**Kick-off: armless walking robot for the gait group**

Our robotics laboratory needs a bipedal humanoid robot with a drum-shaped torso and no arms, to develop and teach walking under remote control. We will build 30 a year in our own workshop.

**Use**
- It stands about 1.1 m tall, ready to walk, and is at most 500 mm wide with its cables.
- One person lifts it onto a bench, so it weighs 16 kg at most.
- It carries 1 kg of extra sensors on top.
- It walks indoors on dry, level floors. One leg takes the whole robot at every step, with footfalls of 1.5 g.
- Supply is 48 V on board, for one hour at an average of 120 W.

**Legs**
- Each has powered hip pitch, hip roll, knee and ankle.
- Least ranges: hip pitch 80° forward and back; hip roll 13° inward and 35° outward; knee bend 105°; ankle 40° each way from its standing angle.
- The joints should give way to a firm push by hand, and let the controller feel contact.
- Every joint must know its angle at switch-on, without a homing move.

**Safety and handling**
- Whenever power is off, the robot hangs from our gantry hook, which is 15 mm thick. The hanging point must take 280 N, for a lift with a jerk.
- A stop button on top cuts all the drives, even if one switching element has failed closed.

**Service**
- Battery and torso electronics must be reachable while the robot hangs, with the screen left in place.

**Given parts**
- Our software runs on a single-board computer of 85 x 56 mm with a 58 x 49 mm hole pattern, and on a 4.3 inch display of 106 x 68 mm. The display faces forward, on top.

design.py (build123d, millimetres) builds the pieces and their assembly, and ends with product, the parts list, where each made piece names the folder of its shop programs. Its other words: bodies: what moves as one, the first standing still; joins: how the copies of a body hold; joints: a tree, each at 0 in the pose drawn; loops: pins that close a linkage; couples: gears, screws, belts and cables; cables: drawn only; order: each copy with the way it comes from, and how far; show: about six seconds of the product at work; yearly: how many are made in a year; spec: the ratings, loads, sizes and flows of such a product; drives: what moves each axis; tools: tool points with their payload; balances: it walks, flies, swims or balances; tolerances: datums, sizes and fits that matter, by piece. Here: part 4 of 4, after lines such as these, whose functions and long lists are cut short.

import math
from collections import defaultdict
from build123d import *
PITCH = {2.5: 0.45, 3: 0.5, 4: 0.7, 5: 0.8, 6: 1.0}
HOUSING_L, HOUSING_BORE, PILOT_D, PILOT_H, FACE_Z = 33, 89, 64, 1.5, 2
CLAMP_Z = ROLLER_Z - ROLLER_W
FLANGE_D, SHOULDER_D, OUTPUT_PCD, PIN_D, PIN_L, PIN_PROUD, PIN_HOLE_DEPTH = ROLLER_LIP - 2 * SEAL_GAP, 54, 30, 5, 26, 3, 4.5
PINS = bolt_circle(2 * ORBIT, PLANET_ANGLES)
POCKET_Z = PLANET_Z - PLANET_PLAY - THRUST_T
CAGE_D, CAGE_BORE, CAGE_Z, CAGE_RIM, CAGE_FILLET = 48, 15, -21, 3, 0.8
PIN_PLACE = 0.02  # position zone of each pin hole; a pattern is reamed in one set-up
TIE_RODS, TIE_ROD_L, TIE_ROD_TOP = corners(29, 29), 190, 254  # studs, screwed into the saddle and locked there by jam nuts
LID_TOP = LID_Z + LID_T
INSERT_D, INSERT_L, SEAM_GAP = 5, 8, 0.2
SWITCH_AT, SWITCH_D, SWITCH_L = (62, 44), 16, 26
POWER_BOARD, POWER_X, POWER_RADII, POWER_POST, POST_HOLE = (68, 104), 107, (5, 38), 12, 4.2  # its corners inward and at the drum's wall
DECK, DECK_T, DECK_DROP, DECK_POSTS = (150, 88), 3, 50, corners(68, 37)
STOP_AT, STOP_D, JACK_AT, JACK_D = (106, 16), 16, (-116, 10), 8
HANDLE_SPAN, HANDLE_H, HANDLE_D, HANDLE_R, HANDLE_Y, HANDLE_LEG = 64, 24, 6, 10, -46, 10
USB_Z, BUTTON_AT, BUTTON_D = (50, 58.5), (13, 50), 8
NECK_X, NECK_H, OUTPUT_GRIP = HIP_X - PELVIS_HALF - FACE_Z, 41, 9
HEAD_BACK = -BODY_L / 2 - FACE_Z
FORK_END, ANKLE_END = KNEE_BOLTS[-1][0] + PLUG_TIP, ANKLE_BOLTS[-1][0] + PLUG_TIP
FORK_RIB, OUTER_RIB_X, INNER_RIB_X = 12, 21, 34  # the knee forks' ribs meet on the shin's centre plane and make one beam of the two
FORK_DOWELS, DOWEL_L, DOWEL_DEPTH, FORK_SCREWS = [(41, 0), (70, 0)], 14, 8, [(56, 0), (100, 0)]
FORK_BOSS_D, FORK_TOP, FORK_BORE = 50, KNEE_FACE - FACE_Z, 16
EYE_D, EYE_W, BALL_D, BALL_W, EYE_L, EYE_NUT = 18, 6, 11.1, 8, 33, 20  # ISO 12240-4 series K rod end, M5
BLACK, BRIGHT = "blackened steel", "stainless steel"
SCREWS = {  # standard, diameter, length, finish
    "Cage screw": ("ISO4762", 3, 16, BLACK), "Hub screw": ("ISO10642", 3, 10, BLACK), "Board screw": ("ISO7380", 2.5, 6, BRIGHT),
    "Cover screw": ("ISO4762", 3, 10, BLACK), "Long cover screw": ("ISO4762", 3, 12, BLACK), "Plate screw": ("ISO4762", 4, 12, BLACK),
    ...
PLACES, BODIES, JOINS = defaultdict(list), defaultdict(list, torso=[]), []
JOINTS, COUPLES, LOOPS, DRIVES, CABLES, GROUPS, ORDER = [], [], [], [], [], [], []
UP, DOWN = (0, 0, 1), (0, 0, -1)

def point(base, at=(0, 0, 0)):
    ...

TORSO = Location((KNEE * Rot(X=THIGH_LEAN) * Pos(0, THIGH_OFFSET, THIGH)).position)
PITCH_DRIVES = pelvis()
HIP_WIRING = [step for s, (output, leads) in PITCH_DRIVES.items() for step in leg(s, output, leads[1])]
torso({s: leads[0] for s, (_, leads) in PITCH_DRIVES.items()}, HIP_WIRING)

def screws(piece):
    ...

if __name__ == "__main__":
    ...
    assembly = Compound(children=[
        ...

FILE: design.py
        *screws("Pivot bolt"),  # Pivot bolt
        *screws("Base screw"),  # Base screw
        *screws("Lid screw"),  # Lid screw
        *screws("Lid post screw"),  # Lid post screw
        *screws("Small screw"),  # Small screw
        *screws("Post screw"),  # Post screw
        *screws("Tapping screw"),  # Tapping screw
        *screws("Computer screw"),  # Computer screw
    ])


# ================================================================ the product
def made(material, finish, *names):
    return {name: {"folder": name.lower().replace(" ", "_"), "material": material, "finish": finish} for name in names}


def bought(name, material, finish, grams, **more):
    return {"bought": name, "material": material, "finish": finish, "grams": grams, **more}


def connector(kind, family, rating, colour, grams):
    return {f"{kind} {half}": bought(f"{family} {mount} {half}, {rating}", "PA6", f"{colour} plastic", grams) for mount, half in (("board", "socket"), ("cable", "plug"))}


def thread(male, d, pitch, start, end):
    return {"male": male, "d": d, "pitch": pitch, "from": [0, 0, start], "to": [0, 0, end]}


def pin_pattern(seat, *holes):
    """The drawing's call-out for reamed pin holes; seat is a point on the face that they are square to."""
    return {"general": "ISO 2768-mK", "datums": [list(seat)], "features": [{"at": [round(v, 3) for v in at], "size": "H7", "position": PIN_PLACE} for at in holes]}


def stance(side, pitch=0, knee=0, roll=0, toe=0):
    """Joint angles of one leg; the foot stays level unless its toe is dipped."""
    return {f"{side} hip pitch": pitch, f"{side} hip roll": roll, f"{side} knee": knee, f"{side} ankle": toe - pitch - knee}


ANODISED, BARE = "black anodised", "aluminium"
ROLLER, TAIL, EYE = "crossed roller bearing CRBT505A 50x61x5", "sealed ball bearing 686-2RS C3 6x13x5", "rod end SA5 M5 male"
MOTOR = "frameless outer-rotor motor 8112, 48 V, 1.9 N m rated, 3.9 peak, with winding thermistor"

product = {
    "name": "Bipedal development robot with drum torso",
    "yearly": 30,
    "pieces": {
        **made("aluminium 6061-T6", ANODISED, "Drive housing", "Board carrier", "Drive cover", "Saddle", "Spine cap", "Hip arch", "Thigh head", "Thigh tube", "Knee bracket",
               "Drum lid"),
        "Knee drive cover": {"folder": "drive_cover", "material": "aluminium 6061-T6", "finish": BARE},  # anodised without dye
        **made("aluminium 6061-T6", BARE, "Stator hub", "Pelvis plate", "Tie bar", "Hip front plate", "Hip rear plate", "Knee plate", "Knee stay", "Outer fork",
               "Inner fork", "Ankle fork", "Foot plate", "Lid post"),
        **made("aluminium 7075-T6", ANODISED, "Output flange", "Crank"),
        **made("aluminium 7075-T6", BARE, "Planet cage", "Rotor hub", "Push rod", "Heel sleeve", "Cross sleeve"),
        **made("aluminium 6063-T6", ANODISED, "Spine", "Shin"),
        **made("aluminium 5052-H32", BARE, "Drum base", "Deck"),
        **made("case-hardening steel 16MnCr5", "steel", "Sun shaft", "Planet"),
        **made("alloy steel 42CrMo4", "steel", "Ring gear"),
        **made("stainless steel 303", BRIGHT, "Ankle pin"),
        **made("stainless steel 304", BRIGHT, "Handle"),
        **made("PETG", "#262426 plastic", "Drum half"),
        **made("PA12", "#1c1c1e plastic", "Screen case", "Screen bezel", "Case lid", "Battery cradle", "Foot core", "Lead guard"),
        **made("PA12", "#55524f plastic", "Cable guide"),
        **made("rubber NR", "black rubber", "Sole"),
        **made("FR4", "green plastic", "Driver board", "Power board"),
        "Stator": bought(MOTOR, "electrical steel", "copper", 165),
        "Magnet ring": bought(MOTOR, "steel", "steel", 70),
        "Encoder magnet": bought("diametric magnet 6x2.5", "steel", "chrome", 0.5),
        "Output magnet": bought("diametric ring magnet 20x12x2", "steel", "chrome", 3),
        "Read head": bought("potted off-axis magnetic angle sensor, 12 bit absolute, 3.3 V 0.05 W", "PA6", "black plastic", 1.2),
        **{f"Output bearing {ring} ring": bought(ROLLER, "steel", "steel", 16) for ring in ("outer", "inner")},
        **{f"Nose bearing {ring} ring": {"bought": "BEARING 685"} for ring in ("outer", "inner")},
        **{f"Tail bearing {ring} ring": bought(TAIL, "steel", "steel", grams) for ring, grams in (("outer", 1.8), ("inner", 0.9))},
        "Needle bearing": bought("drawn cup needle bearing HK0509", "steel", "steel", 2),
        "Planet pin": bought("hardened and ground dowel pin 5 h6 x 26", "hardened steel", "steel", 4),
        "Thrust washer": bought("hardened thrust washer AS0515, 5x15x1", "hardened steel", "steel", 1.2),
        "Hub dowel": bought("hardened and ground dowel pin 4 h6 x 8", "hardened steel", "steel", 0.8),
        **dict.fromkeys(("Crank pin", "Fork dowel"), bought("hardened and ground dowel pin 5 h6 x 14", "hardened steel", "steel", 2.1)),
        "Rod end": bought(EYE, "steel", "zinc steel", 10, threads=[thread(True, 5, PITCH[5], EYE_L - 20, EYE_L)]),
        "Rod end ball": bought(EYE, "steel", "chrome", 3),
        "Ankle bush": bought("flanged bronze bush 8x10x6", "bronze", "bronze", 2),
        "Drive socket": bought("XT30 2+2 board socket, 15 A, 30 A peak", "PA6", "black plastic", 2),
        "Drive plug": bought("XT30 2+2 cable plug, 15 A, 30 A peak", "PA6", "black plastic", 2),
        "Angled plug": bought("XT30 2+2 right-angle cable plug, 15 A, 30 A peak", "PA6", "black plastic", 2),
        "Bus terminator": bought("XT30 2+2 blanking plug with 120 ohm terminator", "PA6", "black plastic", 2),
        **connector("Battery", "XT60", "30 A", "yellow", 3.5),
        **connector("Brake", "XT30", "15 A, 30 A peak", "yellow", 1.2),
        **connector("Phase", "MR30", "3 way, 15 A, 30 A peak", "yellow", 1.8),
        **connector("Encoder", "JST PH", "4 way, 2 A", "white", 0.3),
        **connector("Switch", "JST XH", "2 way, 3 A", "white", 0.3),
        **connector("Stop", "JST PH", "5 way, 2 A", "white", 0.4),
        **connector("Logic", "JST VH", "2 way, 10 A", "white", 0.8),
        **connector("Bus", "JST GH", "3 way, 1 A", "white", 0.2),
        "Sensor plug": bought("JST GH cable plug, 4 way, 1 A", "PA6", "white plastic", 0.2),
        "Charge plug": bought("JST XH cable plug, 3 way, 3 A", "PA6", "white plastic", 0.4),
        "USB plug": bought("USB cable plug", "PVC", "black plastic", 4),
        "Gamepad receiver": bought("USB gamepad receiver 5 V 0.2 W", "ABS", "black plastic", 6),
        "Header plug": bought("header plug 2x4, 5 V 3 A", "PA6", "black plastic", 1),
        "Battery": bought("lithium-ion battery pack 13S1P 48 V 3 Ah 30 A with BMS protection, thermistor and fused 2 A charge port", "PVC", "#c9c9cc plastic", 680),
        "Battery pad": bought("self-adhesive foam pad 104x36x2", "foam", "black rubber", 1),
        "Battery strap": bought("hook and loop strap 16 mm", "fabric", "black fabric", 4),
        "Computer": bought("single-board computer Raspberry Pi 4, 5 V 6 W", "FR4", "green plastic", 52),
        "Display": bought("4.3 inch DSI touch display, 1 W", "glass", "#a3a6c4 plastic", 75),
        "Converter": bought("DC-DC converter 48 V to 5 V 25 W, potted", "aluminium", "aluminium", 55),
        "CAN adapter": bought("USB to two-channel CAN adapter, 5 V 0.5 W", "ABS", "#4a4458 plastic", 30),
        "Inertial sensor": bought("inertial sensor module with CAN, 5 V 0.3 W", "aluminium", "red paint", 15),
        "Brake chopper": bought("shunt regulator with 4.7 ohm braking resistor, clamps at 56 V, 12 A peak", "aluminium", "aluminium", 80),
        "Main switch": bought("latching push switch 16 mm, 60 V 3 A", "PA6", "black plastic", 10, threads=[thread(True, SWITCH_D, 1, 0, -14)]),
        "Stop button": bought("emergency stop button 16 mm, two normally closed contacts, 60 V 1 A", "PA6", "red plastic", 14, threads=[thread(True, STOP_D, 1, 0, -14)]),
        "Start button": bought("push button 8 mm, 5 V", "brass", "black plastic", 3, threads=[thread(True, BUTTON_D, 1, 0, -8)]),
        "Charge socket": {"bought": "JACK 5.5x2.1"},
        "Cable clip": bought("P-clip 5 mm for M5", "steel", "black paint", 2),
        "Drive clip": bought("P-clip 5 mm for M3", "steel", "black paint", 2),
        "Grommet": bought("split grommet for a 16 mm hole and a 5 mm cable", "rubber", "black rubber", 1),
        "Base grommet": bought("split grommet for a 20 mm hole", "rubber", "black rubber", 2),
        "Deck post": bought("hexagon spacer M3x50", "aluminium", BARE, 3, threads=[thread(False, 3, PITCH[3], z, end) for z, end in ((0, 8), (DECK_DROP, DECK_DROP - 8))]),
        "Board post": {"bought": f"STANDOFF M3x{POWER_POST}"},
        "Insert": {"bought": f"INSERT M4x{INSERT_L}"},
        "Tie rod": {"bought": f"ROD M5x{TIE_ROD_L}"},
        "Lock nut M4": {"bought": "ISO10511 M4", "finish": BLACK},
        "Lock nut M5": {"bought": "ISO7040 M5", "finish": BLACK},
        "Lock nut M6": {"bought": "ISO7040 M6"},
        "Thin nut M5": {"bought": "ISO4035 M5"},
        "Thin nut M6": {"bought": "ISO4035 M6"},
        "Panel nut M8": bought("panel nut M8x1", "brass", "chrome", 1, threads=[thread(False, BUTTON_D, 1, 0, 2)]),
        "Panel nut M16": bought("panel nut M16x1", "brass", "chrome", 3, threads=[thread(False, STOP_D, 1, 0, 3)]),
        "Washer M5": {"bought": "ISO7089 M5"},
        **{name: {"bought": f"{standard} {'' if standard == 'TAPPING' else 'M'}{d}x{length}", "finish": finish} for name, (standard, d, length, finish) in SCREWS.items()},
    },
    "tolerances": {
        "Output flange": pin_pattern((0, 0, FACE_Z), *[(*pin, 0) for pin in PINS]),
        "Planet cage": pin_pattern((-CAGE_D / 2, 0, CLAMP_Z), *[(*pin, (POCKET_Z + CAGE_Z) / 2) for pin in PINS]),
        "Hip arch": pin_pattern((NECK_X, 0, 0), *[(NECK_X - PIN_PROUD, -v, u) for u, v in PINS]),
        "Thigh head": pin_pattern((0, HEAD_BACK, 0), *[(v, HEAD_BACK - PIN_PROUD, u) for u, v in PINS]),
        "Outer fork": pin_pattern((-FORK_BORE, 0, FORK_TOP), *[(*pin, FORK_TOP - PIN_PROUD) for pin in PINS], *[(*at, DOWEL_DEPTH / 2) for at in FORK_DOWELS]),
        "Inner fork": pin_pattern((FORK_END - FORK_RIB, 0, 0), *[(*at, DOWEL_DEPTH / 2) for at in FORK_DOWELS]),
        "Crank": pin_pattern((-FORK_BORE, 0, FACE_Z), *[(*pin, FACE_Z + PIN_PROUD) for pin in PINS])},
    "bodies": dict(BODIES),
    "joins": JOINS,
    "joints": JOINTS,
    "loops": LOOPS,
    "couples": COUPLES,
    # Three planets share the load: 450 N on a tooth of the sun at the motor's peak, with a quarter added for uneven sharing.
    # The gears run in NLGI 2 grease, between the flange's gap seal, which has no drag, and the sealed tail bearing; heat paste fills the gap between hub and housing.
    "drives": DRIVES,
    "tools": [{"on": "Drum lid-1", "at": point(TORSO, (0, 0, LID_TOP)), "payload_kg": 1}],  # an allowance for sensors on the lid
    "balances": True,

    # Supply rails
    # 48 V, 20 A (30 A peak): battery, XT60 lead, 25 A fuse on the power board. The charge socket's lead plugs into the battery's charge port.
    # 48 V logic, 0.5 A: from the fuse through the main switch and the logic lead to the converter.
    # 48 V drives, 2 x 10 A (15 A peak, the controller's limit): through the power board's transistors, which ramp the rail up in 0.3 s, its relay, and a 15 A fuse
    # a leg. The main switch feeds the relay's coil circuit and the transistors' gate circuit, and each has its own contact in the stop button, so switch and
    # button each cut the drives alone. The stop lead has a pair of wires for each contact; the plug's middle way, between the pairs, is empty. The drivers
    # start with their bridges off, until they are enabled over the bus. The brake chopper holds this rail under 56 V when the pack takes no charge.
    # 5 V, 5 A: converter to the computer's header; from there the display (ribbon), and by USB the receiver and the CAN adapter, whose second channel
    # feeds and reads the inertial sensor.
    # Each leg cable (2 x 1.3 mm2 in FEP, and a CAN pair) chains hip pitch, hip roll, knee and ankle; the legs are the two arms of one bus, terminated at the
    # ankles, which the bus lead takes to the adapter.
    # Each motor (18 A peak in the hip rolls, 13 in the others) is plugged to its own driver board by a three-core phase lead. The rotor's encoder is on that board;
    # a four-core lead brings the output's absolute angle and the winding's temperature. There are no holding brakes or fans.
    # The start button goes to the computer's header.
    "cables": CABLES,
    "order": GROUPS + ORDER,
    "show": [
        {"move": stance("left", 22, -62), "seconds": 0.7}, {"move": stance("left", -22, -8), "seconds": 0.7}, {"move": stance("left"), "seconds": 0.6},
        {"move": stance("right", 22, -62), "seconds": 0.7}, {"move": stance("right", -22, -8), "seconds": 0.7}, {"move": stance("right"), "seconds": 0.6},
        {"move": stance("left", 10, -35, 28, 15), "seconds": 0.7}, {"move": stance("left"), "seconds": 0.6},
        {"move": stance("right", 10, -35, 28, 15), "seconds": 0.7}, {"move": stance("right"), "seconds": 0.6}],
    "spec": {"grams": 12400, "size": [None, None, 1100], "volts": 48, "watts": 120, "run_hours": 1,
             "loads": [{"on": "Handle-1", "newtons": 280, "way": list(UP), "at": point(TORSO, (0, HANDLE_Y, LID_TOP + HANDLE_H))}]},  # lifted with a jerk
}
